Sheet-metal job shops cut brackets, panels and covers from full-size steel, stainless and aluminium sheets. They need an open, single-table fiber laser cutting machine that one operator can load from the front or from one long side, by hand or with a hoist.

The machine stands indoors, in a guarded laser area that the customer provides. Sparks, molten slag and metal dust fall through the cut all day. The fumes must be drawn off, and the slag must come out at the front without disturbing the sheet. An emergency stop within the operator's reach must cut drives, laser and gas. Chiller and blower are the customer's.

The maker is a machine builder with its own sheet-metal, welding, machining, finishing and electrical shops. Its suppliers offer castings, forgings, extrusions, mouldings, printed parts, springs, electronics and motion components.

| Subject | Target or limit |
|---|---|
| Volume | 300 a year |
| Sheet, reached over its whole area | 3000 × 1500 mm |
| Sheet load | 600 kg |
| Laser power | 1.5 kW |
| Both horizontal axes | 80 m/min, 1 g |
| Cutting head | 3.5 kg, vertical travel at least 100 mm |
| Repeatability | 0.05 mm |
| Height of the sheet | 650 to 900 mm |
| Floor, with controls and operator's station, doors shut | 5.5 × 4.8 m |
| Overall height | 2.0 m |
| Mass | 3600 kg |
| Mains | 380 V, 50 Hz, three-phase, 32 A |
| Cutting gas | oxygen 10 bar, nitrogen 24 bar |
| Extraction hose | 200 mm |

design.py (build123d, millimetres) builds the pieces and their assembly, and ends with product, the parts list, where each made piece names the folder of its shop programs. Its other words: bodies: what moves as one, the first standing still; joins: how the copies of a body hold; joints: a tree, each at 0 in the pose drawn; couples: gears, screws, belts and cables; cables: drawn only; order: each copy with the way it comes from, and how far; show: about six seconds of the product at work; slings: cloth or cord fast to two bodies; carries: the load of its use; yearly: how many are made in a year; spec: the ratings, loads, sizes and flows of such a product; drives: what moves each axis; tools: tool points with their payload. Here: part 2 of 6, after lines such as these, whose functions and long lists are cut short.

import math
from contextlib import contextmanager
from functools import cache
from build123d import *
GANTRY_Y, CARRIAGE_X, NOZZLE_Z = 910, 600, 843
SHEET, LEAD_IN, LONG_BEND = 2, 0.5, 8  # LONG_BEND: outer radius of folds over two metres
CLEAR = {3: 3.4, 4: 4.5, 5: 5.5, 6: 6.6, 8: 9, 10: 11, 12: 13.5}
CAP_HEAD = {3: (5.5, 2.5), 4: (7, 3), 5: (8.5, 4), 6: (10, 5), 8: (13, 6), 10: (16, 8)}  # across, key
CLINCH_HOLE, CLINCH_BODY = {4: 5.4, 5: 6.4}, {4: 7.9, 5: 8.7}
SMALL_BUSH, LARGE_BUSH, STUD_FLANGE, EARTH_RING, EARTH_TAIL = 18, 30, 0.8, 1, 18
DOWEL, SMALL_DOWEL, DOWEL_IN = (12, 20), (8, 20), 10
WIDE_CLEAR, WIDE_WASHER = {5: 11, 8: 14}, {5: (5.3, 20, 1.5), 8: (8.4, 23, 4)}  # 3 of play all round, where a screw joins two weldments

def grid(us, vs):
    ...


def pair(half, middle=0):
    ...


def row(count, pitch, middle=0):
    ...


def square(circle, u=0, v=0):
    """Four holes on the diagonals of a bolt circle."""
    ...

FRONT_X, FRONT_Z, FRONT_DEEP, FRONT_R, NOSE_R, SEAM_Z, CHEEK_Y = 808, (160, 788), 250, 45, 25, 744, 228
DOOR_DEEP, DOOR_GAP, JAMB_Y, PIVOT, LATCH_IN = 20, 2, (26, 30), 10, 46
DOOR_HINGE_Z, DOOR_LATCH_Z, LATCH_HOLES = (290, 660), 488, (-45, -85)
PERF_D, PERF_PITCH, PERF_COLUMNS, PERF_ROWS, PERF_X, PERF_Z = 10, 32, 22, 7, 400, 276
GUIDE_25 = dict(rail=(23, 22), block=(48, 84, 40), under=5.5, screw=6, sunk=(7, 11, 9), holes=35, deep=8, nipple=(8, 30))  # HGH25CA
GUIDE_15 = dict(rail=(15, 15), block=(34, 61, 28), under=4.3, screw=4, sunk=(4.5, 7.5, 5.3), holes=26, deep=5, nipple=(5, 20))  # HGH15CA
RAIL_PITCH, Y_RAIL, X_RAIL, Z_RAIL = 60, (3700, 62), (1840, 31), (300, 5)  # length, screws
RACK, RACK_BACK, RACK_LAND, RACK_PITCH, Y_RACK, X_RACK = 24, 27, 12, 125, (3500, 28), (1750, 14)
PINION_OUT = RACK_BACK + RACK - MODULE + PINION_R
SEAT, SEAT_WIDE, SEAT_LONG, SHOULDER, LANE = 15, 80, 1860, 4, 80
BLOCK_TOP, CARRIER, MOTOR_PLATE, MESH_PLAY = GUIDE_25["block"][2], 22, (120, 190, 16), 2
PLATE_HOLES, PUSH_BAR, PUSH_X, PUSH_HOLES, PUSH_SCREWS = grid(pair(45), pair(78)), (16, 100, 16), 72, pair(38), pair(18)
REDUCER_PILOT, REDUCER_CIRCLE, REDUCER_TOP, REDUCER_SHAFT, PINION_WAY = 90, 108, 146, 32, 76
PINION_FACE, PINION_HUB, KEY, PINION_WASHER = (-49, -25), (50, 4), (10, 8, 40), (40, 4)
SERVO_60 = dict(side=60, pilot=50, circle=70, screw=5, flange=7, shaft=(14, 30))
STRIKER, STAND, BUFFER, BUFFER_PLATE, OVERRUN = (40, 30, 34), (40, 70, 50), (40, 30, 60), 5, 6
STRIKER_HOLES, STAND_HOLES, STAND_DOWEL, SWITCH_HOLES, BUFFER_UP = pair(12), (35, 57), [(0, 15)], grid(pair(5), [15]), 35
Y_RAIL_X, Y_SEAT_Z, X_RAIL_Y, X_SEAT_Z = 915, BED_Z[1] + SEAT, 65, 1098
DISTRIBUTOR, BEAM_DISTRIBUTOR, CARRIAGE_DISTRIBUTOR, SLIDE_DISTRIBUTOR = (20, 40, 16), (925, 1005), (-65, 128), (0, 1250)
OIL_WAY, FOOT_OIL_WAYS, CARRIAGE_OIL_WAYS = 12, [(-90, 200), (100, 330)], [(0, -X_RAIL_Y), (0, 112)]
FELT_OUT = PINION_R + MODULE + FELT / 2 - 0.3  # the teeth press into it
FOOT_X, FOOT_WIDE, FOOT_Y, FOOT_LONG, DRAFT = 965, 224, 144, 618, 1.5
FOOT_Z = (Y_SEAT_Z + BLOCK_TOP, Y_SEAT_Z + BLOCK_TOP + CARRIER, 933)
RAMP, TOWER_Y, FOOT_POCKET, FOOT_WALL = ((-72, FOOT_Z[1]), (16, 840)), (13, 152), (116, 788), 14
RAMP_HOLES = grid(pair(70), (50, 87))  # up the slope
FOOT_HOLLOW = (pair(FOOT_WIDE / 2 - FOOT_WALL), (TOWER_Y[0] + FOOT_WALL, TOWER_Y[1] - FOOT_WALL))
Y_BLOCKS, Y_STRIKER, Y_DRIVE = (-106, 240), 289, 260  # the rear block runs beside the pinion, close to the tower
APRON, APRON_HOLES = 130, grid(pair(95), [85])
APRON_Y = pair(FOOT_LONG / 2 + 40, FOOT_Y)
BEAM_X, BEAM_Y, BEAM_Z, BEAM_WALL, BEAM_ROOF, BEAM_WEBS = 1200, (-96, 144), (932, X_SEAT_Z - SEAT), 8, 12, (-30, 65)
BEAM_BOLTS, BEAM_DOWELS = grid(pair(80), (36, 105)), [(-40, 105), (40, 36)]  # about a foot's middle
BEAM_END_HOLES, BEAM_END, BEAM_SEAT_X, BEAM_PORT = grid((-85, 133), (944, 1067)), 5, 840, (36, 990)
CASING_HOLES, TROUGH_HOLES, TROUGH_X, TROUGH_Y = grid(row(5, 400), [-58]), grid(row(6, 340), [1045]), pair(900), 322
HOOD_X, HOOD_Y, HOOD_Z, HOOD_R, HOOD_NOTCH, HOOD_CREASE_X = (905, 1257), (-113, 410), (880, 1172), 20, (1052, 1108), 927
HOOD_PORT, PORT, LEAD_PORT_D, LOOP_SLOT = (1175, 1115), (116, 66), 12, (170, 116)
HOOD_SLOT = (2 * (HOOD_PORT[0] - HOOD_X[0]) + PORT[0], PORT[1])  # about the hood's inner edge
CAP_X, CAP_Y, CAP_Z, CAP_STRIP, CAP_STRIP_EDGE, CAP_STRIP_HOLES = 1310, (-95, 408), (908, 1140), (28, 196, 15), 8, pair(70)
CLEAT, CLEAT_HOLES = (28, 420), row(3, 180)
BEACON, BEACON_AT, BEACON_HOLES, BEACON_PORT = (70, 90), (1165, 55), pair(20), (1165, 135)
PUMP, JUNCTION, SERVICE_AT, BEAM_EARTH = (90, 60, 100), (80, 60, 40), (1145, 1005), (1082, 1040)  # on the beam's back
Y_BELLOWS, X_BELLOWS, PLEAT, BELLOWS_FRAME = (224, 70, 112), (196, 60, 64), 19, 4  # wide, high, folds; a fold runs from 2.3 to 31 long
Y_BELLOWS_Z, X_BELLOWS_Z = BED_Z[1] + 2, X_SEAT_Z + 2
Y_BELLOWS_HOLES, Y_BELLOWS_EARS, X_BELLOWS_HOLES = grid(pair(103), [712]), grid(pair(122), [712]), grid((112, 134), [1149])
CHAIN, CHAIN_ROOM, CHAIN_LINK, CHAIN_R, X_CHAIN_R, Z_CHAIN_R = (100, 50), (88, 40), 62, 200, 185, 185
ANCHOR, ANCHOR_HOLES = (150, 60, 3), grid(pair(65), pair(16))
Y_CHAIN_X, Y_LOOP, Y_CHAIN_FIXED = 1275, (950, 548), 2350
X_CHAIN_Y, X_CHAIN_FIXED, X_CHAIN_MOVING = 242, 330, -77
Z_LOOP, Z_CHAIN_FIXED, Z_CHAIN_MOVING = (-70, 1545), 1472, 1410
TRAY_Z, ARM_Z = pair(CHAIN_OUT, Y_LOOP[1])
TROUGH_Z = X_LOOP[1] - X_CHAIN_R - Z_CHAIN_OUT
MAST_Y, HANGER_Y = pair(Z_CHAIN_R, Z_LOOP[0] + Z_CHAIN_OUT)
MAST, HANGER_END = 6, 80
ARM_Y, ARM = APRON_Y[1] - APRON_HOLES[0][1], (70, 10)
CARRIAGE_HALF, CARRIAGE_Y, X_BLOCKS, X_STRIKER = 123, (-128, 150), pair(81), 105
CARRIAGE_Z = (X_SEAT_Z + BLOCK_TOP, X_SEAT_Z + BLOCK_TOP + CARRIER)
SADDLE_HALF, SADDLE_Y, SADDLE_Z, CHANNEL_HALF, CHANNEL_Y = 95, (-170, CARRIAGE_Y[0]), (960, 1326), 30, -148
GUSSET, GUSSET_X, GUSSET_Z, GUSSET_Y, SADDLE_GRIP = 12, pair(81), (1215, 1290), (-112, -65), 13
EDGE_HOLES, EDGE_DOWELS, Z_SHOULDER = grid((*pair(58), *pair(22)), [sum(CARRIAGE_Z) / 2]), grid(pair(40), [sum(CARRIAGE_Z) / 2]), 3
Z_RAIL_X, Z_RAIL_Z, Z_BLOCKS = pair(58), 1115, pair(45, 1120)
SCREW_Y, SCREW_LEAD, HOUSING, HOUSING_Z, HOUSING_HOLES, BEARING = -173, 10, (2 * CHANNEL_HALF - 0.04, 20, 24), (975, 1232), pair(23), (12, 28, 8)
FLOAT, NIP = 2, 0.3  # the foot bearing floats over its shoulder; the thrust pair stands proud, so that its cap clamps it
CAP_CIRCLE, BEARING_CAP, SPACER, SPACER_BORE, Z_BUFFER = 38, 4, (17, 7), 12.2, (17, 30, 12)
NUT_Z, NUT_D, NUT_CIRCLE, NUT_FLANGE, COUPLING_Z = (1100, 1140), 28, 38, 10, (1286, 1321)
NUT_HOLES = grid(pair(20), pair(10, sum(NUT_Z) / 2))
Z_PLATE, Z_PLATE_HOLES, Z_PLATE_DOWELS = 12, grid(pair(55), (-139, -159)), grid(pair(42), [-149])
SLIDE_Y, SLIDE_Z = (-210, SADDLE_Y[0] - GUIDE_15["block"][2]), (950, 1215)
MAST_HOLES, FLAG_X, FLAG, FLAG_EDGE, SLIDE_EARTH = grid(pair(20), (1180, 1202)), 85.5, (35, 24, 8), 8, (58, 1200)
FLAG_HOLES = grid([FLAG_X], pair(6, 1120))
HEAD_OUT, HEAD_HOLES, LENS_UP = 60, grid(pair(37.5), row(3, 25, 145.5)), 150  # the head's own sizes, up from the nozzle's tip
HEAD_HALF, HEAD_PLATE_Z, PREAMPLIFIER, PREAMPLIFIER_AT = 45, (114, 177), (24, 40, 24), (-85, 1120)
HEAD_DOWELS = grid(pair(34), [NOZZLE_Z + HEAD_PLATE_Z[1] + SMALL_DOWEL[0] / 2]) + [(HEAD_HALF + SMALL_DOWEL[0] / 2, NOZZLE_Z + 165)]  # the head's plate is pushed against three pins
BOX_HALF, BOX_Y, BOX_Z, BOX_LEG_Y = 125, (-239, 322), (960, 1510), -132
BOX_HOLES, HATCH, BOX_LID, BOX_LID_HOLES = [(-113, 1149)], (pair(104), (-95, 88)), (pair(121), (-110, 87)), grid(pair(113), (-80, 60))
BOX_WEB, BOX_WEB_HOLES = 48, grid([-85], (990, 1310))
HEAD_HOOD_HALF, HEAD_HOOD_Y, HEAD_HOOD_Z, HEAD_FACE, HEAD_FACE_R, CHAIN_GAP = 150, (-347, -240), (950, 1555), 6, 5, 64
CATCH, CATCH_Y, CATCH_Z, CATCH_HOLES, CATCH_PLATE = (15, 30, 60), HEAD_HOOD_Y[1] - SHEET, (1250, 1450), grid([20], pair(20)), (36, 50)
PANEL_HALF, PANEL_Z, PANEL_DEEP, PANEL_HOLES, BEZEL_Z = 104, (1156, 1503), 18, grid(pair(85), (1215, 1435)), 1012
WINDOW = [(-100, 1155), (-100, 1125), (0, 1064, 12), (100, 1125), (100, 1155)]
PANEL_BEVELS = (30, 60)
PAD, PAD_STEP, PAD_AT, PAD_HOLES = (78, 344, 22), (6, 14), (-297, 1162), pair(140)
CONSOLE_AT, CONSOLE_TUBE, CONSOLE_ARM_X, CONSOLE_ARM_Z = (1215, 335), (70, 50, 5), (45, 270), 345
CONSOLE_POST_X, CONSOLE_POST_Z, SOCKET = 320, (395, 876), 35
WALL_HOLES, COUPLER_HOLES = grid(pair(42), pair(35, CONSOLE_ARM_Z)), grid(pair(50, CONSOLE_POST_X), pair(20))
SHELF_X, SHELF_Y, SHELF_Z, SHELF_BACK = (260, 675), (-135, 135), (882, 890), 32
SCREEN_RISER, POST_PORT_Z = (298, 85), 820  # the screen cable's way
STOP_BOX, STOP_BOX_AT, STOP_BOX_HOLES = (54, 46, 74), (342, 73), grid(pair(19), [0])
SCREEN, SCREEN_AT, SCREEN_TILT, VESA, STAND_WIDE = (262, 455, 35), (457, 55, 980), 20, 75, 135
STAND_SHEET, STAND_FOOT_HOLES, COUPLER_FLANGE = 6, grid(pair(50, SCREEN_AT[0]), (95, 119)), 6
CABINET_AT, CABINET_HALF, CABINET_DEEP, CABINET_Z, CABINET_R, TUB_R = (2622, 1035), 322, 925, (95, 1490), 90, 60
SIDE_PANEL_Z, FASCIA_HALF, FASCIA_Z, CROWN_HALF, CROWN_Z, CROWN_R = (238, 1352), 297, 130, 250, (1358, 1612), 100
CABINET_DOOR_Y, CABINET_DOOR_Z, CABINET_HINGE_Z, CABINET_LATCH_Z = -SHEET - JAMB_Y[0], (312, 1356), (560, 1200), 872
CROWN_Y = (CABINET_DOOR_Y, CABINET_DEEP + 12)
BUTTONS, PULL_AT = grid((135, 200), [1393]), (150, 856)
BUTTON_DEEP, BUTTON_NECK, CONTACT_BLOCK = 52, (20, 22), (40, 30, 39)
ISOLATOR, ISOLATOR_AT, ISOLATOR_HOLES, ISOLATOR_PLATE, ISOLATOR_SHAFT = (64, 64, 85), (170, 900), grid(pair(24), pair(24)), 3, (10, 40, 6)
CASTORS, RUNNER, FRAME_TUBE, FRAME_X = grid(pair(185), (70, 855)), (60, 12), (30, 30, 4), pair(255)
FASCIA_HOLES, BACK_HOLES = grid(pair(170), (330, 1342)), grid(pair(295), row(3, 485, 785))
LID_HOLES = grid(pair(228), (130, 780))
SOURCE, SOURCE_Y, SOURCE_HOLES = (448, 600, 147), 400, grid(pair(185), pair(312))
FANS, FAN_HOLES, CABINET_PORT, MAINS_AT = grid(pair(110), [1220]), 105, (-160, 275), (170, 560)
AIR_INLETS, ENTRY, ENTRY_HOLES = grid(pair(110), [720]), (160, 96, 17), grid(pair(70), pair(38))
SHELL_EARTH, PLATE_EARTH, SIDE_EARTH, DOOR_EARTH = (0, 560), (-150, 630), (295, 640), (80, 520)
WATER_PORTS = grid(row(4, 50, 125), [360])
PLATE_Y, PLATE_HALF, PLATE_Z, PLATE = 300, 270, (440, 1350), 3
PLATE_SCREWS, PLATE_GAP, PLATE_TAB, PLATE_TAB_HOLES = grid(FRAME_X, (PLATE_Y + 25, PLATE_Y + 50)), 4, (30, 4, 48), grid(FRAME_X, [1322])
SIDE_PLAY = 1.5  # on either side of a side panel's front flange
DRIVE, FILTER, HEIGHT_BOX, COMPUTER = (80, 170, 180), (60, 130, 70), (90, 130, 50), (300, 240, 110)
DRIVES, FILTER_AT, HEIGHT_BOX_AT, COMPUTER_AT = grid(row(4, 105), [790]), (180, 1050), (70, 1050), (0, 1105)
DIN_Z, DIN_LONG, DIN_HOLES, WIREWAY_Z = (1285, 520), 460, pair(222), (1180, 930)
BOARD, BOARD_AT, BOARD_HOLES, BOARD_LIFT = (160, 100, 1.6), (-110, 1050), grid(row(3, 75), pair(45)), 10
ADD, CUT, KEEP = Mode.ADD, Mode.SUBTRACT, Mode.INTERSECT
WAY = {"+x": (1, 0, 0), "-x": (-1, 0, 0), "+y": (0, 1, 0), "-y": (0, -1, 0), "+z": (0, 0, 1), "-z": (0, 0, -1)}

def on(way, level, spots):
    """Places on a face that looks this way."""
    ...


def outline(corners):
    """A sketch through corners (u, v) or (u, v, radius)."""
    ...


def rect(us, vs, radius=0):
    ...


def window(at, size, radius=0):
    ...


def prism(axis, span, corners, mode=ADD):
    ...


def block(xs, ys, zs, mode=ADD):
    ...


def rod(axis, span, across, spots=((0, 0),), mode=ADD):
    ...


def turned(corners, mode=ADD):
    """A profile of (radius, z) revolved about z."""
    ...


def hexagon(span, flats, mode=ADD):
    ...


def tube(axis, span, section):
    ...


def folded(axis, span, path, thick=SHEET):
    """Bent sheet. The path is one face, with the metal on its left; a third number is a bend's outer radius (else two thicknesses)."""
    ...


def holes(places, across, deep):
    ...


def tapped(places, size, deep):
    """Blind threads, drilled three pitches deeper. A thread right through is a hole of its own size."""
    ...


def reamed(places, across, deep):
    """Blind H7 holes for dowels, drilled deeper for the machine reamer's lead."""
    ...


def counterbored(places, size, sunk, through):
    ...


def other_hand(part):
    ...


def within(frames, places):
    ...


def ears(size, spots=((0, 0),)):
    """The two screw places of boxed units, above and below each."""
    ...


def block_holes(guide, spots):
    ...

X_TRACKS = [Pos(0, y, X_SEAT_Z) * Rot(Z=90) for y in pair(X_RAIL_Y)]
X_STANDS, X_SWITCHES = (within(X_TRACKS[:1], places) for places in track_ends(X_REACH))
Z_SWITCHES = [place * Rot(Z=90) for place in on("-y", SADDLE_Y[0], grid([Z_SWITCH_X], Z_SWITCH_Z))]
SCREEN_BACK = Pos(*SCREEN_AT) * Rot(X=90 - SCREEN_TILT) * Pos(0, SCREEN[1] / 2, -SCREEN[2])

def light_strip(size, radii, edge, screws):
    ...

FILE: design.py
def door(wide, zs, far_radius, hinges, latch):
    """A pan hinged on its left edge, x = 0. The flanges have reliefs, and gaps for the hinges."""
    (low, top), root, relief = zs, 2 * SHEET + 1, SHEET
    near, far = FRONT_R + relief, far_radius + relief if far_radius else root + 1
    stops = [low + near, *[z + v for z in hinges for v in (-26, 2)], top - root - 1]
    prism("y", (0, SHEET), [(0, low, FRONT_R), (wide, low, far_radius), (wide, top), (0, top)])
    for x, z in [(0, top), (wide, top)] + [(wide, low)] * (not far_radius):
        block(pair(root, x), (0, SHEET), pair(root, z), CUT)
    for span in zip(stops[::2], stops[1::2]):
        block((0, root), (0, SHEET), (span[0] - relief, span[1] + relief), CUT)
        folded("z", span, [(0, DOOR_DEEP), (0, 0), (root + 1, 0)])
    block((wide - root, wide), (0, SHEET), (low + far - relief, top), CUT)
    block((0, wide), (0, SHEET), (top - root, top), CUT)
    block((near - relief, wide - far + relief), (0, SHEET), (low, low + root), CUT)
    folded("z", (low + far, top - root - 1), [(wide - root - 1, 0), (wide, 0), (wide, DOOR_DEEP)])
    folded("x", (root + 1, wide - root - 1), [(DOOR_DEEP, top), (0, top), (0, top - root - 1)])
    folded("x", (near, wide - far), [(0, low + root + 1), (0, low), (DOOR_DEEP, low)])
    holes(on("-y", 0, [(wide - LATCH_IN, latch)]), 22.4, SHEET)
    holes(on("-y", 0, [(wide - LATCH_IN, latch + v) for v in LATCH_HOLES]), CLEAR[4], SHEET)


@cache
def make_left_door():
    spots = [(x, z) for k, z in enumerate(row(PERF_ROWS, PERF_PITCH / 2, PERF_Z)) for x in row(PERF_COLUMNS - k % 2, PERF_PITCH, FRONT_X - PERF_X)]
    with BuildPart() as p:
        door(FRONT_X - DOOR_GAP, (FRONT_Z[0], SEAM_Z - DOOR_GAP), 0, DOOR_HINGE_Z, DOOR_LATCH_Z)
        holes(on("-y", 0, spots), PERF_D, SHEET)
    return p.part


def make_right_door():
    return other_hand(make_left_door())


def make_door_corner():
    """A rolled strip that closes a door's rim at its round corner."""
    with BuildPart() as p:
        folded("y", pair((DOOR_DEEP - SHEET) / 2), [(0, FRONT_R + SHEET), (0, 0, FRONT_R), (FRONT_R + SHEET, 0)])
    return p.part


# ======== Gantry
def drafted(xs, ys, zs, radius, mode=ADD, draft=DRAFT):
    """A block that narrows upward from xs and ys."""
    lean = (zs[1] - zs[0]) * math.tan(math.radians(draft))
    loft([Plane.XY.offset(z) * outline(rect((xs[0] + s, xs[1] - s), (ys[0] + s, ys[1] - s), radius)) for z, s in zip(zs, (0, lean))], ruled=True, mode=mode)


def foot_core():
    with BuildPart() as p:
        drafted(*FOOT_HOLLOW, (FOOT_Z[0] - 5, FOOT_Z[2] - 30), 10, draft=2)
        fillet(p.edges().group_by(Axis.Z)[-1], 5)
    return p.part


def foot_casting(stock=0):
    """A sole, a ramp with a pocket and a hollow tower. With stock it is the raw casting."""
    (sole, deck, top), half, (front, rear) = FOOT_Z, FOOT_WIDE / 2, pair(FOOT_LONG / 2, FOOT_Y)
    lean = math.tan(math.radians(DRAFT))
    side = [(front - 9, sole - stock), (rear + 9, sole - stock), (rear + 9, deck), (TOWER_Y[1], deck, 6), (TOWER_Y[1] - (top + stock - deck) * lean, top + stock),
            (RAMP[1][0] + (top + stock - RAMP[1][1]) * lean, top + stock), (*RAMP[1], 8), (*RAMP[0], 6), (front - 9, deck)]
    with BuildPart() as p:
        drafted(pair(half + stock * lean), (front - stock * lean, rear + 3), (sole - stock, top + stock), 0)
        prism("x", pair(FOOT_WIDE), side, KEEP)
        drafted(pair(FOOT_POCKET[0] / 2), (RAMP[0][0], RAMP[1][0] - 14), (FOOT_POCKET[1], RAMP[1][1]), 6, CUT, -4)
        fillet(p.edges().filter_by(Plane.XY).filter_by_position(Axis.Z, *pair(0.1, FOOT_POCKET[1])).filter_by(lambda edge: edge.is_interior), 3)
        add(foot_core(), mode=CUT)
        if stock:
            for ys in ((front + 0.6, RAMP[0][0] - 2.5), (TOWER_Y[1] + 8, rear + 2)):
                drafted(pair(half - 0.6), ys, (deck, deck + stock), 0, draft=3)
            fillet(p.edges().filter_by(Axis.X).sort_by_distance((0, ys[0], deck))[0], 2)
        else:
            block(pair(FOOT_WIDE), (rear, rear + 9), (sole, top), CUT)
    return p.part


@cache
def make_right_gantry_foot():
    rail, (sole, deck, top) = Y_RAIL_X - FOOT_X, FOOT_Z
    ramp = Pos(0, *RAMP[0]) * Rot(X=math.degrees(math.atan2(RAMP[1][1] - RAMP[0][1], RAMP[1][0] - RAMP[0][0])))
    with BuildPart() as p:
        add(foot_casting())
        counterbored(on("+z", deck, block_holes(GUIDE_25, grid([rail], Y_BLOCKS))), 6, 8, CARRIER)
        counterbored(on("+z", deck, grid([rail + LANE + u for u in STRIKER_HOLES], pair(Y_STRIKER, FOOT_Y))), 6, 8, CARRIER)
        holes(on("-z", sole, grid([rail + LANE], pair(Y_STRIKER, FOOT_Y))), SMALL_DOWEL[0], DOWEL_IN + 1)
        drive_seat(Pos(rail + PINION_OUT, Y_DRIVE, deck), 1)
        holes(on("+z", deck, FOOT_OIL_WAYS), OIL_WAY, CARRIER)
        holes(within([ramp], on("+z", 0, RAMP_HOLES)), 5, 10)
        holes(on("+z", deck, [(u, y) for u, v in APRON_HOLES for y in (APRON_Y[0] + v, APRON_Y[1] - v)]), 6, CARRIER)
        tapped(on("+z", top, BEAM_BOLTS), 10, 20)
        reamed(on("+z", top, BEAM_DOWELS), DOWEL[0], 13)
    return p.part


def make_left_gantry_foot():
    return other_hand(make_right_gantry_foot())


def drive_seat(drive, felt_side):
    """The way for a pinion, and the threads for its motor plate, push bar and felt wheel."""
    holes([drive], PINION_WAY, CARRIER)
    holes(within([drive], on("+z", 0, PLATE_HOLES)), 8, CARRIER)
    holes(within([drive], on("+z", 0, grid([PUSH_X], PUSH_HOLES) + [(0, felt_side * FELT_OUT)])), 6, CARRIER)


def make_apron():
    top, half = FOOT_Z[1] + SHEET, FOOT_WIDE / 2
    with BuildPart() as p:
        folded("x", pair(half), [(APRON, top), (0, top), (0, Y_BELLOWS_Z)])
        prism("y", (0, SHEET), rect(pair(half - 18), (Y_BELLOWS_Z - 9, FOOT_Z[0]), 4), CUT)
        holes(on("+z", top, APRON_HOLES), CLEAR[6], SHEET)
        holes(on("-y", 0, Y_BELLOWS_HOLES), CLEAR[4], SHEET)
    return p.part


def make_chain_arm():
    reach, top = Y_CHAIN_X - FOOT_X, ARM_Z - FOOT_Z[1] - SHEET + ARM[1]
    with BuildPart() as p:
        prism("z", (0, top), rect((-FOOT_WIDE / 2, reach + ANCHOR[0] / 2), pair(ARM[0] / 2), 6))
        block((FOOT_WIDE / 2, 2 * reach), pair(ARM[0]), (0, top - ARM[1]), CUT)  # passes over the skirt
        holes(on("+z", top, [(u, 0) for u, v in APRON_HOLES]), CLEAR[6], top)
        holes(on("+z", top, [(reach + u, v) for u, v in ANCHOR_HOLES]), 5, top)
    return p.part


def beam_section(stock=0):
    """Three cells under two rail lands and a rack land; the front rail, the master, lies against a shoulder. With stock it is the section as extruded."""
    (front, back), (low, roof), land = BEAM_Y, BEAM_Z, X_SEAT_Z + stock
    rack = (RACK_BACK - 1 - X_RAIL_Y, RACK_BACK + RACK - X_RAIL_Y)
    lands = [corner for (a, b), z in ((pair(15, X_RAIL_Y), land), (rack, land + RACK_LAND)) for corner in ((b, roof), (b, z), (a, z), (a, roof))][:-1]
    a, b, c, d, boss = front + BEAM_WALL, back - BEAM_WALL, low + BEAM_WALL, roof - BEAM_ROOF, 18
    (w1, w2), (w3, w4) = (pair(3, y) for y in BEAM_WEBS)
    edge = GUIDE_25["rail"][0] / 2 - X_RAIL_Y - stock
    shoulder = [(rack[0], land + SHOULDER), (edge, land + SHOULDER), (edge, land)]
    with BuildSketch() as sketch:
        add(outline([(front, low, 3), (back, low, 3), (back, roof, 3), *lands, *shoulder, (-X_RAIL_Y - 15, land), (-X_RAIL_Y - 15, roof), (front, roof, 3)]))
        add(outline([(a + boss, c), (w1, c, 4), (w1, d, 4), (a + boss, d), (a, d - boss), (a, c + boss)]), mode=CUT)
        add(outline(rect((w2, w3), (c, d), 4)), mode=CUT)
        add(outline([(w4, c, 4), (b - boss, c), (b, c + boss), (b, d - boss), (b - boss, d), (w4, d, 4)]), mode=CUT)
    return sketch.sketch


def over_feet(spots):
    return [(side * (FOOT_X + u), v) for side in (-1, 1) for u, v in spots]


def make_beam():
    low, roof = BEAM_Z
    with BuildPart() as p:
        extrude(Plane.YZ.offset(-BEAM_X) * beam_section(), 2 * BEAM_X, dir=WAY["+x"])
        for side in (-1, 1):
            block((side * BEAM_SEAT_X, side * BEAM_X), BEAM_Y, (low, FOOT_Z[2]), CUT)  # seats on the feet
        tapped(within(X_TRACKS, on("+z", 0, grid([0], row(X_RAIL[1], RAIL_PITCH)))), 6, 15)
        tapped(within(X_TRACKS[:1], on("+z", RACK_LAND, grid([RACK_BACK + 8], row(X_RACK[1], RACK_PITCH)))), 6, 15)
        holes(within(X_STANDS, on("+z", 0, grid([0], STAND_HOLES))), 8, BEAM_ROOF)
        holes(within(X_STANDS, on("+z", 0, STAND_DOWEL)), DOWEL[0], BEAM_ROOF)
        holes(within(X_SWITCHES, on("+z", 0, SWITCH_HOLES)), 3, BEAM_ROOF)
        holes(on("+z", roof, over_feet(BEAM_BOLTS)), 18, BEAM_ROOF)  # ways in for the bolts
        holes(on("-z", low, over_feet(BEAM_BOLTS)), CLEAR[10], BEAM_WALL)
        holes(on("-z", low, over_feet(BEAM_DOWELS)), DOWEL[0], BEAM_WALL)
        holes(on("-z", low, CASING_HOLES), 5, BEAM_WALL)
        holes(on("+y", BEAM_Y[1], TROUGH_HOLES + [BEAM_EARTH] + ears(PUMP, grid(pair(SERVICE_AT[0]), SERVICE_AT[1:]))), 5, BEAM_WALL)
        holes(on("+y", BEAM_Y[1], ears(DISTRIBUTOR, grid(pair(BEAM_DISTRIBUTOR[0]), BEAM_DISTRIBUTOR[1:]))), 5, BEAM_WALL)
        tapped(on("+x", BEAM_X, BEAM_END_HOLES) + on("-x", -BEAM_X, BEAM_END_HOLES), 6, 14)
    return p.part


def make_beam_end_plate():
    with BuildPart() as p:
        prism("x", pair(BEAM_END / 2), rect((-X_BELLOWS[0] / 2, BEAM_Y[1] + 2), (BEAM_Z[0], CARRIAGE_Z[1]), 4))
        holes(on("+x", BEAM_END / 2, BEAM_END_HOLES), CLEAR[6], BEAM_END)
        holes(on("+x", BEAM_END / 2, X_BELLOWS_HOLES), 5, BEAM_END)
        holes(on("+x", BEAM_END / 2, [BEAM_PORT]), LARGE_BUSH, BEAM_END)
    return p.part


def make_beam_casing():
    front, low = BEAM_Y[0] - SHEET, BEAM_Z[0] - SHEET
    with BuildPart() as p:
        folded("x", pair(HOOD_NOTCH[1]), [(front + 16, X_SEAT_Z), (front, X_SEAT_Z, LONG_BEND), (front, low), (front + 55, low)])
        holes(on("-z", low, CASING_HOLES), CLEAR[5], SHEET)
    return p.part


def make_trough():
    with BuildPart() as p:
        folded("x", TROUGH_X, [(TROUGH_Y - SHEET, TROUGH_Z + 45), (TROUGH_Y - SHEET, TROUGH_Z), (BEAM_Y[1], TROUGH_Z), (BEAM_Y[1], TROUGH_Z - 50)])
        holes(on("-y", BEAM_Y[1], TROUGH_HOLES), CLEAR[5], SHEET)
        holes(on("+z", TROUGH_Z, [(X_CHAIN_FIXED + v, X_CHAIN_Y + u) for u, v in ANCHOR_HOLES]), CLEAR[5], SHEET)
    return p.part


def end_hood():
    with BuildPart() as p:
        folded("y", (HOOD_Y[0] + SHEET, HOOD_Y[1] - SHEET), [(HOOD_X[1], HOOD_Z[0]), (HOOD_X[1], HOOD_Z[1], HOOD_R), (HOOD_X[0], HOOD_Z[1])])
        block((HOOD_X[0], HOOD_NOTCH[1]), (HOOD_Y[0], X_BELLOWS[0] / 2 + 2), HOOD_Z, CUT)
        holes(on("+x", HOOD_X[1], BEAM_END_HOLES), CLEAR[6], SHEET)
    return p.part


def make_left_end_hood():
    with BuildPart() as p:
        add(other_hand(end_hood()))
        prism("z", HOOD_Z, window((-HOOD_X[0], X_CHAIN_Y), (2 * LOOP_SLOT[0], LOOP_SLOT[1]), 10), CUT)  # the X chain's loop rolls in here
    return p.part


def make_right_end_hood():
    with BuildPart() as p:
        add(end_hood())
        holes(on("+z", HOOD_Z[1], [(BEACON_AT[0] + u, BEACON_AT[1]) for u in BEACON_HOLES]), CLEAR[4], SHEET)
        holes(on("+z", HOOD_Z[1], [BEACON_PORT]), LEAD_PORT_D, SHEET)
    return p.part


def hood_front(notch_z):
    with BuildPart() as p:
        folded("z", (HOOD_Z[0], notch_z), [(HOOD_X[0], BEAM_Y[0] - 5), (HOOD_CREASE_X, HOOD_Y[0]), (HOOD_NOTCH[0], HOOD_Y[0])])
        prism("y", (HOOD_Y[0], HOOD_Y[0] + SHEET), [(HOOD_NOTCH[0], HOOD_Z[0]), (HOOD_X[1], HOOD_Z[0]), (HOOD_X[1], HOOD_Z[1], HOOD_R), (HOOD_NOTCH[1], HOOD_Z[1]), (HOOD_NOTCH[0], notch_z)])
    return p.part


def make_right_hood_front():
    return hood_front(HOOD_Z[1])


def make_left_hood_front():
    return other_hand(hood_front(X_SEAT_Z))


def make_hood_rear():
    """Its slot is open inward, so that the right hood comes off its cables. On the left it shows the oil level and takes the can's spout."""
    with BuildPart() as p:
        prism("y", pair(SHEET / 2), [(HOOD_X[0], HOOD_Z[0], 4), (HOOD_X[1], HOOD_Z[0]), (HOOD_X[1], HOOD_Z[1], HOOD_R), (HOOD_X[0], HOOD_Z[1])])
        prism("y", pair(SHEET / 2), window((HOOD_X[0], HOOD_PORT[1]), HOOD_SLOT, 12), CUT)
    return p.part


def make_end_cap():
    deep, half = CAP_X - HOOD_X[1], (CAP_Z[1] - CAP_Z[0]) / 2
    with BuildPart() as p:
        folded("y", pair((CAP_Y[1] - CAP_Y[0]) / 2 - SHEET), [(0, -half), (deep, -half, HOOD_R), (deep, half, HOOD_R), (0, half)])
        holes(on("-z", -half, grid([17], CLEAT_HOLES)), CLEAR[4], SHEET)
    return p.part


def make_cap_rear():
    deep, half = CAP_X - HOOD_X[1], (CAP_Z[1] - CAP_Z[0]) / 2
    with BuildPart() as p:
        prism("y", pair(SHEET / 2), [(0, -half), (deep, -half, HOOD_R), (deep, half, HOOD_R), (0, half)])
    return p.part


def make_cap_front():
    with BuildPart() as p:
        add(make_cap_rear())
        holes(on("+y", SHEET / 2, grid([(CAP_X - HOOD_X[1]) / 2], CAP_STRIP_HOLES)), CLEAR[4], SHEET)
    return p.part


def make_cap_cleat():
    """A channel on the end hood, over which the cap slips."""
    half = (CAP_Z[1] - CAP_Z[0]) / 2 - SHEET
    with BuildPart() as p:
        folded("y", pair(CLEAT[1] / 2), [(CLEAT[0], half - 0.5), (0, half - 0.5), (0, -half), (CLEAT[0], -half)], 3)
        holes(on("-z", -half, grid([17], CLEAT_HOLES)), CLINCH_HOLE[4], 3)
        holes(on("-x", 0, [(side * (y - sum(CAP_Y) / 2), z - sum(CAP_Z) / 2) for y, z in BEAM_END_HOLES[2:] for side in (-1, 1)]), CLEAR[6], 3)
    return p.part


def make_cap_strip():
    return light_strip(CAP_STRIP, (10, 10), CAP_STRIP_EDGE, CAP_STRIP_HOLES)


# ======== Rack drives and stops; a drive's origin is on the pinion's axis, under the motor plate
def make_motor_plate():
    with BuildPart() as p:
        with BuildSketch():
            RectangleRounded(*MOTOR_PLATE[:2], 6)
            Circle(REDUCER_PILOT / 2, mode=CUT)
            with Locations(*PLATE_HOLES):
                SlotOverall(CLEAR[8] + 2 * MESH_PLAY, CLEAR[8], mode=CUT)  # to set the mesh
        extrude(amount=MOTOR_PLATE[2])
        counterbored(on("-z", 0, square(REDUCER_CIRCLE)), 8, 9, MOTOR_PLATE[2])
        lead_in(p, REDUCER_PILOT, MOTOR_PLATE[2])
    return p.part


def lead_in(builder, across, level):
    chamfer([e for e in builder.edges().filter_by(GeomType.CIRCLE) if abs(e.radius - across / 2) + abs(e.arc_center.Z - level) < 0.001], LEAD_IN)


def make_push_bar():
    with BuildPart() as p:
        block(pair(PUSH_BAR[0] / 2), pair(PUSH_BAR[1] / 2), (0, PUSH_BAR[2]))
        holes(on("+z", PUSH_BAR[2], grid([0], PUSH_HOLES)), CLEAR[6], PUSH_BAR[2])
        holes(on("+x", PUSH_BAR[0] / 2, grid(PUSH_SCREWS, [PUSH_BAR[2] / 2])), 6, PUSH_BAR[0])
    return p.part


def make_pinion_washer():
    bore, rim, high = CLEAR[10] / 2, PINION_WASHER[0] / 2, PINION_WASHER[1]
    with BuildPart() as p:
        turned([(bore, 0), (rim, 0), (rim, high - LEAD_IN), (rim - LEAD_IN, high), (bore, high)])
    return p.part


def make_striker():
    with BuildPart() as p:
        Box(*STRIKER, align=(Align.CENTER, Align.CENTER, Align.MAX))
        tapped(on("+z", 0, grid(STRIKER_HOLES, [0])), 6, 14)
        holes([Pos()], SMALL_DOWEL[0], DOWEL_IN + 1)
    return p.part


def make_buffer_stand():
    with BuildPart() as p:
        Box(*STAND, align=(Align.CENTER, Align.MIN, Align.MIN))
        counterbored(on("+z", STAND[2], grid([0], STAND_HOLES)), 8, 22, STAND[2])
        tapped(on("-y", 0, [(0, BUFFER_UP)]), 8, 18)
        holes(on("-z", 0, STAND_DOWEL), DOWEL[0], DOWEL_IN + 1)
    return p.part


# ======== Carriage and Z unit
def make_carriage_plate():
    low, top = CARRIAGE_Z
    with BuildPart() as p:
        block(pair(CARRIAGE_HALF), CARRIAGE_Y, CARRIAGE_Z)
        counterbored(on("+z", top, block_holes(GUIDE_25, grid(X_BLOCKS, pair(X_RAIL_Y)))), 6, 8, CARRIER)
        counterbored(on("+z", top, grid(pair(X_STRIKER), [LANE - X_RAIL_Y + v for v in STRIKER_HOLES])), 6, 8, CARRIER)
        reamed(on("-z", low, grid(pair(X_STRIKER), [LANE - X_RAIL_Y])), SMALL_DOWEL[0], DOWEL_IN + 1)
        holes(on("-y", CARRIAGE_Y[0], EDGE_DOWELS), SMALL_DOWEL[0], DOWEL_IN + 1)
        drive_seat(Pos(0, PINION_OUT - X_RAIL_Y, top) * Rot(Z=90), -1)
        holes(on("+z", top, CARRIAGE_OIL_WAYS), OIL_WAY, CARRIER)
        holes(within([Pos(*CARRIAGE_DISTRIBUTOR, top) * Rot(Z=90)], on("+z", 0, ears(DISTRIBUTOR))), 5, CARRIER)
        counterbored(on("-z", low, grid(GUSSET_X, GUSSET_Y)), 6, 8, CARRIER)
        tapped(on("-y", CARRIAGE_Y[0], EDGE_HOLES), 6, 14)
        tapped(on("+x", CARRIAGE_HALF, BOX_HOLES + X_BELLOWS_HOLES) + on("-x", -CARRIAGE_HALF, BOX_HOLES + X_BELLOWS_HOLES), 5, 12)
    return p.part


def make_gusset():
    front, low = CARRIAGE_Y[0], CARRIAGE_Z[1]
    with BuildPart() as p:
        prism("x", pair(GUSSET / 2), [(front, low), (front + 78, low), (front + 78, low + 25), (front + 20, low + 150), (front, low + 150)])
        tapped(on("-y", front, grid([0], GUSSET_Z)) + on("-z", low, grid([0], GUSSET_Y)), 6, 14)
    return p.part


def make_saddle():
    """Two ribs give each rail a shoulder, and the channel between them lines up the bearing housings."""
    (front, back), thick = SADDLE_Y, SADDLE_Y[1] - SADDLE_Y[0]
    with BuildPart() as p:
        block(pair(SADDLE_HALF), SADDLE_Y, SADDLE_Z)
        block(pair(Z_RAIL_X[1] - GUIDE_15["rail"][0] / 2), (front - Z_SHOULDER, front), SADDLE_Z)
        block(pair(CHANNEL_HALF), (front - Z_SHOULDER, CHANNEL_Y), SADDLE_Z, CUT)
        counterbored(on("-y", front, EDGE_HOLES + grid(GUSSET_X, GUSSET_Z)), 6, thick - SADDLE_GRIP, thick)
        tapped(on("-y", front, grid(Z_RAIL_X, row(Z_RAIL[1], RAIL_PITCH, Z_RAIL_Z))), 4, 12)
        tapped(within(Z_SWITCHES, on("+z", 0, SWITCH_HOLES)), 3, 8)
        tapped(on("-y", front, BOX_WEB_HOLES), 5, 12)
        holes(on("-y", CHANNEL_Y, grid(HOUSING_HOLES, [z + HOUSING[2] / 2 for z in HOUSING_Z])), 5, back - CHANNEL_Y)
        tapped(on("+z", SADDLE_Z[1], Z_PLATE_HOLES), 6, 15)
        reamed(on("+y", back, EDGE_DOWELS), SMALL_DOWEL[0], DOWEL_IN + 1)
        holes(on("+z", SADDLE_Z[1], Z_PLATE_DOWELS), SMALL_DOWEL[0], DOWEL_IN + 1)
    return p.part


def make_bearing_housing():
    wide, nose, high = HOUSING
    with BuildPart() as p:
        block(pair(wide / 2), (-nose, CHANNEL_Y - SCREW_Y), (0, high))
        holes([Pos(0, 0, high)], BEARING[1], 2 * BEARING[2] - NIP)  # H7 seat
        holes([Pos(0, 0, high)], BEARING[1] - 4, high)
        lead_in(p, BEARING[1], high)
        tapped(on("+z", high, square(CAP_CIRCLE)), 4, 10)
        counterbored(on("-y", -nose, grid(HOUSING_HOLES, [high / 2])), 5, 6, nose + CHANNEL_Y - SCREW_Y)
    return p.part


def make_bearing_cap():
    with BuildPart() as p:
        with BuildSketch():
            RectangleRounded(2 * HOUSING[1], 2 * HOUSING[1], 4)
            Circle(BEARING[1] / 2 - 2, mode=CUT)
            with Locations(*square(CAP_CIRCLE)):
                Circle(CLEAR[4] / 2, mode=CUT)
        extrude(amount=BEARING_CAP)
    return p.part


def make_screw_spacer():
    with BuildPart() as p:
        turned(rect((SPACER_BORE / 2, SPACER[0] / 2), (0, SPACER[1])))
    return p.part


def make_nut_housing():
    high = NUT_Z[1] - NUT_Z[0]
    with BuildPart() as p:
        block(pair(27), (SLIDE_Y[1] - SCREW_Y, 21), (0, high))
        holes([Pos(0, 0, high)], NUT_D, high)  # H7 seat of the SFU1610 nut
        lead_in(p, NUT_D, high)
        tapped(on("+z", high, square(NUT_CIRCLE)), 5, 12)
        tapped(on("-y", SLIDE_Y[1] - SCREW_Y, [(x, z - NUT_Z[0]) for x, z in NUT_HOLES]), 5, 12)
    return p.part


def make_z_motor_plate():
    with BuildPart() as p:
        prism("z", (0, Z_PLATE), rect(pair(70), (-33, SADDLE_Y[1] - SCREW_Y), 4))
        holes([Pos(0, 0, Z_PLATE)], SERVO_60["pilot"], Z_PLATE)
        lead_in(p, SERVO_60["pilot"], Z_PLATE)
        holes(on("+z", Z_PLATE, square(SERVO_60["circle"])), 5, Z_PLATE)
        holes(on("+z", Z_PLATE, [(x, y - SCREW_Y) for x, y in Z_PLATE_HOLES]), CLEAR[6], Z_PLATE)
        holes(on("+z", Z_PLATE, [(x, y - SCREW_Y) for x, y in Z_PLATE_DOWELS]), SMALL_DOWEL[0], Z_PLATE)
    return p.part


def make_z_slide():
    front, thick = SLIDE_Y[0], SLIDE_Y[1] - SLIDE_Y[0]
    with BuildPart() as p:
        prism("y", SLIDE_Y, [(-46, SLIDE_Z[0], 5), (46, SLIDE_Z[0], 5), (SADDLE_HALF, 1045, 5), (SADDLE_HALF, SLIDE_Z[1], 5), (-SADDLE_HALF, SLIDE_Z[1], 5), (-SADDLE_HALF, 1045, 5)])
        counterbored(on("-y", front, block_holes(GUIDE_15, grid(Z_RAIL_X, Z_BLOCKS)) + FLAG_HOLES), 4, 4.2, thick)
        counterbored(on("-y", front, NUT_HOLES), 5, 6, thick)
        holes(on("-y", front, MAST_HOLES + [SLIDE_EARTH] + ears(PREAMPLIFIER, [PREAMPLIFIER_AT]) + [(x, NOZZLE_Z + z) for x, z in HEAD_HOLES]), 5, thick)
        holes(on("-y", front, HEAD_DOWELS), SMALL_DOWEL[0], thick)
    return p.part


def make_z_flag():
    with BuildPart() as p:
        block((-FLAG_EDGE, FLAG[0] - FLAG_EDGE), (0, FLAG[2]), pair(FLAG[1] / 2))
        holes(on("-y", 0, [(0, z - sum(Z_BLOCKS) / 2) for x, z in FLAG_HOLES]), 4, FLAG[2])
    return p.part


def make_chain_mast():
    front, knee, top = SLIDE_Y[0] - MAST, 1300, Z_CHAIN_MOVING + ANCHOR[1] / 2
    with BuildPart() as p:
        folded("x", pair(34), [(MAST_Y, top), (MAST_Y, knee + 40), (front, knee), (front, MAST_HOLES[0][1] - 12)], MAST)
        prism("y", (MAST_Y, MAST_Y + MAST), window((0, Z_CHAIN_MOVING), ANCHOR, 5))
        holes(on("-y", front, MAST_HOLES), CLEAR[5], MAST)
        holes(on("-y", front, ears(DISTRIBUTOR, [SLIDE_DISTRIBUTOR])), 5, MAST)
        holes(on("-y", MAST_Y, [(u, Z_CHAIN_MOVING + v) for u, v in ANCHOR_HOLES]), 5, MAST)
    return p.part


def box_side():
    """The right wall of the carriage box, with the flange that the head hood shuts on. Its rear half passes over the X chain's lower run."""
    (low, top), front, back, step = BOX_Z, BOX_Y[0], BOX_Y[1] - SHEET, CARRIAGE_Y[1]
    folded("z", (low, top - SHEET), [(CARRIAGE_HALF, BOX_LEG_Y), (CARRIAGE_HALF, front), (HEAD_HOOD_HALF, front)])
    prism("x", (CARRIAGE_HALF, BOX_HALF), [(BOX_LEG_Y, CARRIAGE_Z[0]), (step, CARRIAGE_Z[0]), (step, CARRIAGE_Z[1], 4), (back, CARRIAGE_Z[1]), (back, top - SHEET, SHEET), (BOX_LEG_Y, top - SHEET)])
    holes(on("+x", BOX_HALF, BOX_HOLES + X_BELLOWS_HOLES), CLEAR[5], SHEET)


def make_left_box_side():
    with BuildPart() as p:
        box_side()
        prism("x", (0, BOX_HALF), window((X_CHAIN_Y, BOX_Z[1]), (CHAIN[0] + 6, 2 * CHAIN[1] + 20), 2), CUT)
    return other_hand(p.part)


def make_right_box_side():
    with BuildPart() as p:
        box_side()
        holes(on("+x", BOX_HALF, [(CATCH_Y + u, z + v) for z in CATCH_Z for u, v in CATCH_HOLES]), CLEAR[4], SHEET)
    return p.part

def make_box_roof():
    (front, back), top = BOX_Y, BOX_Z[1]
    with BuildPart() as p:
        folded("x", pair(BOX_HALF), [(back, CARRIAGE_Z[1]), (back, top), (front, top)])
        prism("z", (top - SHEET, top), rect(*HATCH, 6), CUT)
        for y in pair(Z_CHAIN_R, Z_LOOP[0]):
            prism("z", (top - SHEET, top), window((0, y), (CHAIN[0] + 12, CHAIN[1] + 20), 4), CUT)
        holes(on("+z", top, [(X_CHAIN_MOVING + v, X_CHAIN_Y + u) for u, v in ANCHOR_HOLES]), 5, SHEET)  # flush studs
        holes(on("+z", top, BOX_LID_HOLES), CLINCH_HOLE[4], SHEET)
    return p.part


def make_box_web():
    """Ties the roof and the left wall, which carries the head hood, to the saddle."""
    with BuildPart() as p:
        block((-CARRIAGE_HALF, BOX_WEB - CARRIAGE_HALF), (-SHEET, 0), (BOX_Z[0], BOX_Z[1] - SHEET))
        holes(on("+y", 0, BOX_WEB_HOLES), WIDE_CLEAR[5], SHEET)
    return p.part


def make_box_lid():
    """Over the X drive, whose mesh is set and whose motor is changed with all cables in place."""
    with BuildPart() as p:
        prism("z", (0, SHEET), rect(*BOX_LID, 6))
        holes(on("+z", SHEET, BOX_LID_HOLES), CLEAR[4], SHEET)
    return p.part


def make_catch_plate():
    with BuildPart() as p:
        prism("y", (-SHEET, 0), rect((0, CATCH_PLATE[0]), pair(CATCH_PLATE[1] / 2), 3))
    return p.part


def make_chain_hanger():
    """A bulkhead for the Z chain's fixed end; the fiber passes it on the right."""
    with BuildPart() as p:
        block((-CARRIAGE_HALF, HANGER_END), (0, 5), pair(BOX_Z[1] - SHEET - Z_CHAIN_FIXED))
        holes(on("-y", 0, ANCHOR_HOLES), 5, 5)
    return p.part


def make_head_hood():
    half, (low, top), ys = HEAD_HOOD_HALF, HEAD_HOOD_Z, (HEAD_HOOD_Y[0] + HEAD_FACE, HEAD_HOOD_Y[1] - SHEET)
    with BuildPart() as p:
        folded("y", ys, [(half - 45, low), (half, low, HOOD_R), (half, top, HOOD_R), (-half, top, HOOD_R), (-half, low, HOOD_R), (45 - half, low)])
        prism("z", (top - SHEET, top), window((0, HEAD_HOOD_Y[1]), (2 * CHAIN_GAP, 92), 5), CUT)
        for way, x in (("+x", half), ("-x", -half)):
            holes(on(way, x, [(PAD_AT[0], PAD_AT[1] + v) for v in PAD_HOLES]), CLEAR[4], SHEET)
    return p.part


def make_head_hood_back():
    half, (low, top) = HEAD_HOOD_HALF, HEAD_HOOD_Z
    with BuildPart() as p:
        prism("y", pair(SHEET / 2), [(BOX_HALF, low), (half, low, HOOD_R), (half, top, HOOD_R), (CHAIN_GAP, top), (CHAIN_GAP, BOX_Z[1] - 4), (BOX_HALF, BOX_Z[1] - 4, 4)])
    return p.part


def sight_hole():
    """The opening behind the yellow window."""
    return [(x * 0.85, z + (-10, 4, 14, 4, -10)[k], 4) for k, (x, z, *radius) in enumerate(WINDOW)]


def make_head_hood_face():
    with BuildPart() as p:
        prism("y", (0, HEAD_FACE), rect(pair(HEAD_HOOD_HALF), HEAD_HOOD_Z, HOOD_R))
        fillet(p.edges().group_by(Axis.Y)[0], HEAD_FACE_R)
        prism("y", (0, HEAD_FACE), sight_hole(), CUT)
        prism("y", (0, HEAD_FACE), rect(pair(70), (PANEL_Z[0] + 25, PANEL_Z[1] - 20), 10), CUT)
        holes(on("-y", 0, PANEL_HOLES), CLEAR[4], HEAD_FACE)
    return p.part


def make_window_bezel():
    with BuildPart() as p:
        prism("y", (-SHEET, 0), rect(pair(PANEL_HALF), (BEZEL_Z, PANEL_Z[1]), 24))
        prism("y", (-SHEET, 0), sight_hole(), CUT)
        holes(on("+y", 0, PANEL_HOLES), CLEAR[4], SHEET)
    return p.part


def make_window():
    with BuildPart() as p:
        prism("y", (-4, 0), WINDOW)
    return p.part


def make_face_panel():
    (low, top), half, wall, (under, over) = PANEL_Z, PANEL_HALF, 2.5, PANEL_BEVELS
    with BuildPart() as hollow:
        prism("y", (wall - PANEL_DEEP, 0), rect(pair(half - wall), (low + under + 2, top - wall), 24 - wall))
        prism("x", pair(half), [(wall - PANEL_DEEP / 2, top), (wall - PANEL_DEEP, top), (wall - PANEL_DEEP, top - over)], CUT)
        rod("y", (-PANEL_DEEP, 0), 11, PANEL_HOLES, CUT)
    with BuildPart() as p:
        prism("y", (-PANEL_DEEP, 0), [(-half, low), (half, low), (half, top, 24), (-half, top, 24)])
        fillet([e for e in p.edges().group_by(Axis.Y)[0] if e.center().Z > low + 1], 4)
        prism("x", pair(half), [(-6, low), (-PANEL_DEEP, low + under), (-PANEL_DEEP, low)], CUT)
        prism("x", pair(half), [(-PANEL_DEEP / 2, top), (-PANEL_DEEP, top), (-PANEL_DEEP, top - over)], CUT)
        add(hollow.part, mode=CUT)
        holes(on("+y", 0, PANEL_HOLES), 3.3, 13)
    return p.part


def make_side_pad():
    """A hollow base with a narrower step on it."""
    (wide, high, deep), (step, base) = PAD, PAD_STEP
    with BuildPart() as p:
        for inset, zs in ((0, (0, base)), (step + 2, (base, deep))):
            drafted(pair(wide / 2 - inset), pair(high / 2 - inset), zs, 14 - inset, draft=8)
            fillet(p.edges().group_by(Axis.Z)[-1], 3)
        for inset, top in ((3, base - 2.5), (step + 3, deep - 2.5)):
            drafted(pair(wide / 2 - inset), pair(high / 2 - inset), (0, top), 14 - inset, CUT, 8)
        rod("z", (0, deep - 2), 11, grid([0], PAD_HOLES))
        holes(on("-z", 0, grid([0], PAD_HOLES)), 3.3, 14)
    return p.part


# ======== Console
def make_console_arm():
    with BuildPart() as p:
        tube("x", CONSOLE_ARM_X, (CONSOLE_TUBE[1], CONSOLE_TUBE[0], CONSOLE_TUBE[2]))
        holes(on("+y", CONSOLE_TUBE[1] / 2, grid(sockets(CONSOLE_ARM_X), [0])), 5, CONSOLE_TUBE[2])
    return p.part


def make_console_post():
    with BuildPart() as p:
        tube("z", CONSOLE_POST_Z, CONSOLE_TUBE)
        holes(on("+y", CONSOLE_TUBE[1] / 2, grid([0], sockets(CONSOLE_POST_Z))), 5, CONSOLE_TUBE[2])
        holes(on("+y", CONSOLE_TUBE[1] / 2, [(0, POST_PORT_Z)]), LARGE_BUSH, CONSOLE_TUBE[2])
    return p.part


def sockets(span):
    """Where a console tube is screwed into its two sockets."""
    return (span[0] + SOCKET / 2, span[1] - SOCKET / 2)


def make_shelf():
    """Keyboard and mouse lie in front; a tongue behind carries the screen and the stop box."""
    thick, (left, right), (front, rear), (a, b) = SHELF_Z[1] - SHELF_Z[0], SHELF_X, SHELF_Y, (STOP_BOX_AT[0] - STOP_BOX[0] / 2 - 3, SCREEN_AT[0] + STAND_WIDE / 2 + 3)
    corners = [(left, front), (right, front), (right, SHELF_BACK), (b, SHELF_BACK), (b, rear), (a, rear), (a, SHELF_BACK), (left, SHELF_BACK)]
    with BuildPart() as p:
        prism("z", (0, thick), [(x, y, 8) for x, y in corners])
        holes(on("+z", thick, COUPLER_HOLES), 6, thick)
        holes(on("+z", thick, STAND_FOOT_HOLES), CLEAR[6], thick)
        holes(within([Pos(*STOP_BOX_AT)], on("+z", thick, STOP_BOX_HOLES)), CLEAR[4], thick)
        holes(on("+z", thick, [STOP_BOX_AT]), 20, thick)  # for the box's gland
    return p.part


def make_screen_stand():
    lean = math.tan(math.radians(SCREEN_TILT))
    top = (SCREEN_BACK * Pos(0, 55)).position
    with BuildPart() as p:
        folded("x", pair(STAND_WIDE / 2, SCREEN_AT[0]), [(top.Y, top.Z), (top.Y - (top.Z - SHELF_Z[1]) * lean, SHELF_Z[1]), (SHELF_Y[1] - 5, SHELF_Z[1])], STAND_SHEET)
        holes(within([SCREEN_BACK], on("+z", 0, grid(pair(VESA / 2), pair(VESA / 2)))), CLEAR[4], STAND_SHEET)  # VESA 75
        holes(on("-z", SHELF_Z[1], STAND_FOOT_HOLES), 6, STAND_SHEET)
    return p.part


# ======== Cabinet
def cabinet_front_holes(span):
    """Doorway, hinge holes and room for the buttons' contacts, through shell and fascia alike."""
    prism("y", span, rect((30 - CROWN_HALF, CROWN_HALF - LATCH_IN + 28), (CABINET_DOOR_Z[0] + 35, CABINET_DOOR_Z[1] - 25), 15), CUT)
    holes(on("-y", span[0], [(PIVOT - CROWN_HALF, z - 10) for z in CABINET_HINGE_Z]), CLEAR[6], span[1] - span[0])
    (left, level), (right, _) = BUTTONS
    prism("y", (span[0], span[1] + SHEET), rect((left - CONTACT_BLOCK[0] / 2 - 5, right + CONTACT_BLOCK[0] / 2 + 5), pair(CONTACT_BLOCK[1] / 2 + 2, level)), CUT)


def crown_holes():
    return grid(pair(CROWN_HALF - 50), pair(200, CABINET_DEEP / 2))


def make_cabinet_shell():
    """Front, top and back in one strip."""
    (low, top), half, deep = CABINET_Z, CABINET_HALF, CABINET_DEEP
    with BuildPart() as p:
        folded("x", pair(half), [(deep, low), (deep, top, CABINET_R), (0, top, CABINET_R), (0, low)])
        fillet(p.edges().filter_by(Axis.Y).group_by(Axis.Z)[0], TUB_R)
        cabinet_front_holes((0, SHEET))
        holes(on("-y", 0, FASCIA_HOLES), CLINCH_HOLE[5], SHEET)
        holes(on("+z", top, crown_holes()), CLINCH_HOLE[5], SHEET)
        holes(within(on("+y", deep, [CABINET_PORT]), on("+z", 0, ENTRY_HOLES)), CLINCH_HOLE[5], SHEET)
        holes(on("+y", deep, BACK_HOLES), CLEAR[5], SHEET)
        holes(on("+y", deep, [SHELL_EARTH]), 5, SHEET)
        holes(on("+y", deep, [MAINS_AT]), 32.5, SHEET)
        holes(on("+y", deep, [ISOLATOR_AT]), 12, SHEET)
        holes(within(on("+y", deep, [ISOLATOR_AT]), on("+z", 0, ISOLATOR_HOLES)), CLEAR[4], SHEET)
        holes(on("+y", deep, WATER_PORTS), 16.5, SHEET)
        holes(on("+y", deep, [hole for x, z in FANS + AIR_INLETS for hole in grid(pair(FAN_HOLES / 2, x), pair(FAN_HOLES / 2, z))]), CLEAR[4], SHEET)
        prism("y", (deep - SHEET, deep), window(CABINET_PORT, PORT, 12), CUT)
        with BuildSketch(Plane.XZ.offset(-deep)):
            with Locations(*[(x, v) for x, z in FANS + AIR_INLETS for v in row(8, 12, z)]):
                SlotOverall(90, 7)  # air out at the fans and in below them
        extrude(amount=SHEET, mode=CUT)
    return p.part


def make_cabinet_tub():
    half, low, rim = CABINET_HALF, CABINET_Z[0], SIDE_PANEL_Z[0] - DOOR_GAP
    with BuildPart() as p:
        folded("y", (SHEET, CABINET_DEEP - SHEET), [(-half, rim), (-half, low, TUB_R), (half, low, TUB_R), (half, rim)])
        holes(on("-z", low, CASTORS), CLEAR[10], SHEET)
    return p.part


def make_cabinet_shoulder():
    low, top = SIDE_PANEL_Z[1] + DOOR_GAP, CABINET_Z[1] - SHEET
    with BuildPart() as p:
        prism("x", pair(SHEET / 2), [(SHEET, low), (CABINET_DEEP - SHEET, low), (CABINET_DEEP - SHEET, top, CABINET_R - SHEET), (SHEET, top, CABINET_R - SHEET)])
    return p.part


def make_cabinet_runner():
    with BuildPart() as p:
        block(pair(RUNNER[0] / 2), (SHEET, CABINET_DEEP - SHEET), (0, RUNNER[1]))
        holes(on("+z", RUNNER[1], {(0, y) for x, y in CASTORS}), 10, RUNNER[1])
        holes(on("+z", RUNNER[1], {(0, SOURCE_Y + y) for x, y in SOURCE_HOLES}), 6, RUNNER[1])
    return p.part


def make_cabinet_rail():
    with BuildPart() as p:
        tube("y", (SHEET, CABINET_DEEP - SHEET), FRAME_TUBE)
        holes(on("+z", FRAME_TUBE[1] / 2, {(0, y) for x, y in PLATE_SCREWS}), 4, FRAME_TUBE[2])
    return p.part


def make_right_cabinet_side():
    half, front, back = CABINET_HALF, SHEET + SIDE_PLAY, CABINET_DEEP - SHEET
    with BuildPart() as p:
        folded("z", SIDE_PANEL_Z, [(half - 46, front), (half, front), (half, back), (half - 46, back)])
        holes(on("+x", half, grid(PULL_AT[:1], pair(45, PULL_AT[1]))), CLEAR[4], SHEET)
        holes(on("+y", back, [s for s in BACK_HOLES if s[0] > 0]), CLINCH_HOLE[5], SHEET)
        holes(on("+y", back, [SIDE_EARTH]), 5, SHEET)
    return p.part


def make_left_cabinet_side():
    return other_hand(make_right_cabinet_side())


def make_panel_keeper():
    """A side panel's front flange slides in behind its lip."""
    with BuildPart() as p:
        folded("z", pair(400), [(0, 0), (14, 0), (26, SHEET + 2 * SIDE_PLAY), (47, SHEET + 2 * SIDE_PLAY)])
    return p.part


def make_fascia():
    top = CABINET_Z[1] + SHEET
    with BuildPart() as p:
        folded("x", pair(FASCIA_HALF), [(CABINET_DEEP - CABINET_R, top), (-SHEET, top, CABINET_R + SHEET), (-SHEET, FASCIA_Z)])
        fillet(p.edges().filter_by(Axis.Y).group_by(Axis.Z)[0], 50)
        cabinet_front_holes((-SHEET, 0))
        holes(on("-y", -SHEET, FASCIA_HOLES), CLEAR[5], SHEET)
        holes(on("+z", top, crown_holes()), CLEAR[6], SHEET)
    return p.part


def make_crown():
    (front, back), (low, top) = CROWN_Y, CROWN_Z
    with BuildPart() as p:
        folded("x", pair(CROWN_HALF), [(back, low), (back, top, CROWN_R), (front, top, CROWN_R), (front, low)])
        prism("z", (top - SHEET, top), rect(pair(CROWN_HALF - 35), (150, 760), 15), CUT)
        holes(on("+z", top, LID_HOLES), CLINCH_HOLE[4], SHEET)
        holes(on("-y", front, BUTTONS), 22.4, SHEET)  # 22 mm pilot devices
    return p.part


def make_crown_cheek():
    (front, back), (low, top), saddle = (CROWN_Y[0] + SHEET, CROWN_Y[1] - SHEET), CROWN_Z, CABINET_Z[1] + SHEET
    with BuildPart() as p:
        prism("x", pair(SHEET / 2), [(back, low), (back, top - SHEET, CROWN_R - SHEET), (front, top - SHEET, CROWN_R - SHEET), (front, low), (-SHEET, low),
                                     (-SHEET, saddle, CABINET_R + SHEET), (CABINET_DEEP + 1, saddle, CABINET_R), (CABINET_DEEP + 1, low)])
    return p.part


def make_crown_tie():
    with BuildPart() as p:
        block(pair(CROWN_HALF - SHEET), pair(20), (0, 4))
        holes(on("+z", 4, {(x, 0) for x, y in crown_holes()}), CLEAR[6], 4)
    return p.part


def make_crown_lid():
    with BuildPart() as p:
        prism("z", (0, SHEET), rect(pair(CROWN_HALF - 3), (CROWN_Y[0] + CROWN_R, CROWN_Y[1] - CROWN_R), 6))
        holes(on("+z", SHEET, LID_HOLES), CLEAR[4], SHEET)
    return p.part


def make_cabinet_door():
    with BuildPart() as p:
        door(2 * CROWN_HALF, CABINET_DOOR_Z, FRONT_R, CABINET_HINGE_Z, CABINET_LATCH_Z)
    return p.part


def gear_holes():
    return ears(DRIVE, DRIVES) + ears(FILTER, [FILTER_AT]) + ears(HEIGHT_BOX, [HEIGHT_BOX_AT]) + grid(pair(180), WIREWAY_Z) + grid(DIN_HOLES, DIN_Z) + PLATE_TAB_HOLES + [PLATE_EARTH]


def make_plate_tab():
    """Hangs from an upper rail. The mounting plate stands on the lower rails, clear of the upper ones, and is screwed to two of these."""
    wide, thick, high = PLATE_TAB
    with BuildPart() as p:
        prism("y", (-thick, 0), [(-wide / 2, -high, 5), (wide / 2, -high, 5), (wide / 2, 0), (-wide / 2, 0)])
        holes(on("+y", 0, [(0, PLATE_TAB_HOLES[0][1] - PLATE_Z[1] - PLATE_GAP)]), WIDE_CLEAR[5], thick)
    return p.part


def make_mounting_plate():
    with BuildPart() as p:
        folded("x", pair(PLATE_HALF), [(65, PLATE_Z[1]), (0, PLATE_Z[1]), (0, PLATE_Z[0]), (65, PLATE_Z[0])], PLATE)
        holes(on("-z", PLATE_Z[0], [(x, y - PLATE_Y) for x, y in PLATE_SCREWS]), CLEAR[4], PLATE)
        holes(on("-y", 0, gear_holes() + ears(COMPUTER, [COMPUTER_AT])), CLINCH_HOLE[5], PLATE)
        holes(on("-y", 0, [(BOARD_AT[0] + u, BOARD_AT[1] + v) for u, v in BOARD_HOLES]), 3, PLATE)
    return p.part


def make_terminal_board():
    with BuildPart() as p:
        with BuildSketch():
            Rectangle(*BOARD[:2])
            with Locations(*BOARD_HOLES):
                Circle(1.6, mode=CUT)
        extrude(amount=BOARD[2])
    return p.part


# ======== Standard parts
def shank(size, length):
    return [(size / 2, 0), (size / 2, 0.6 - length), (size / 2 - 0.6, -length), (0, -length)]


def make_cap_screw(size, length):
    across, key = CAP_HEAD[size]
    with BuildPart() as p:
        turned([(0, size), (across / 2 - size / 10, size), (across / 2, 0.9 * size), (across / 2, 0), *shank(size, length)])
        hexagon((0.45 * size, size), key, CUT)
    return p.part
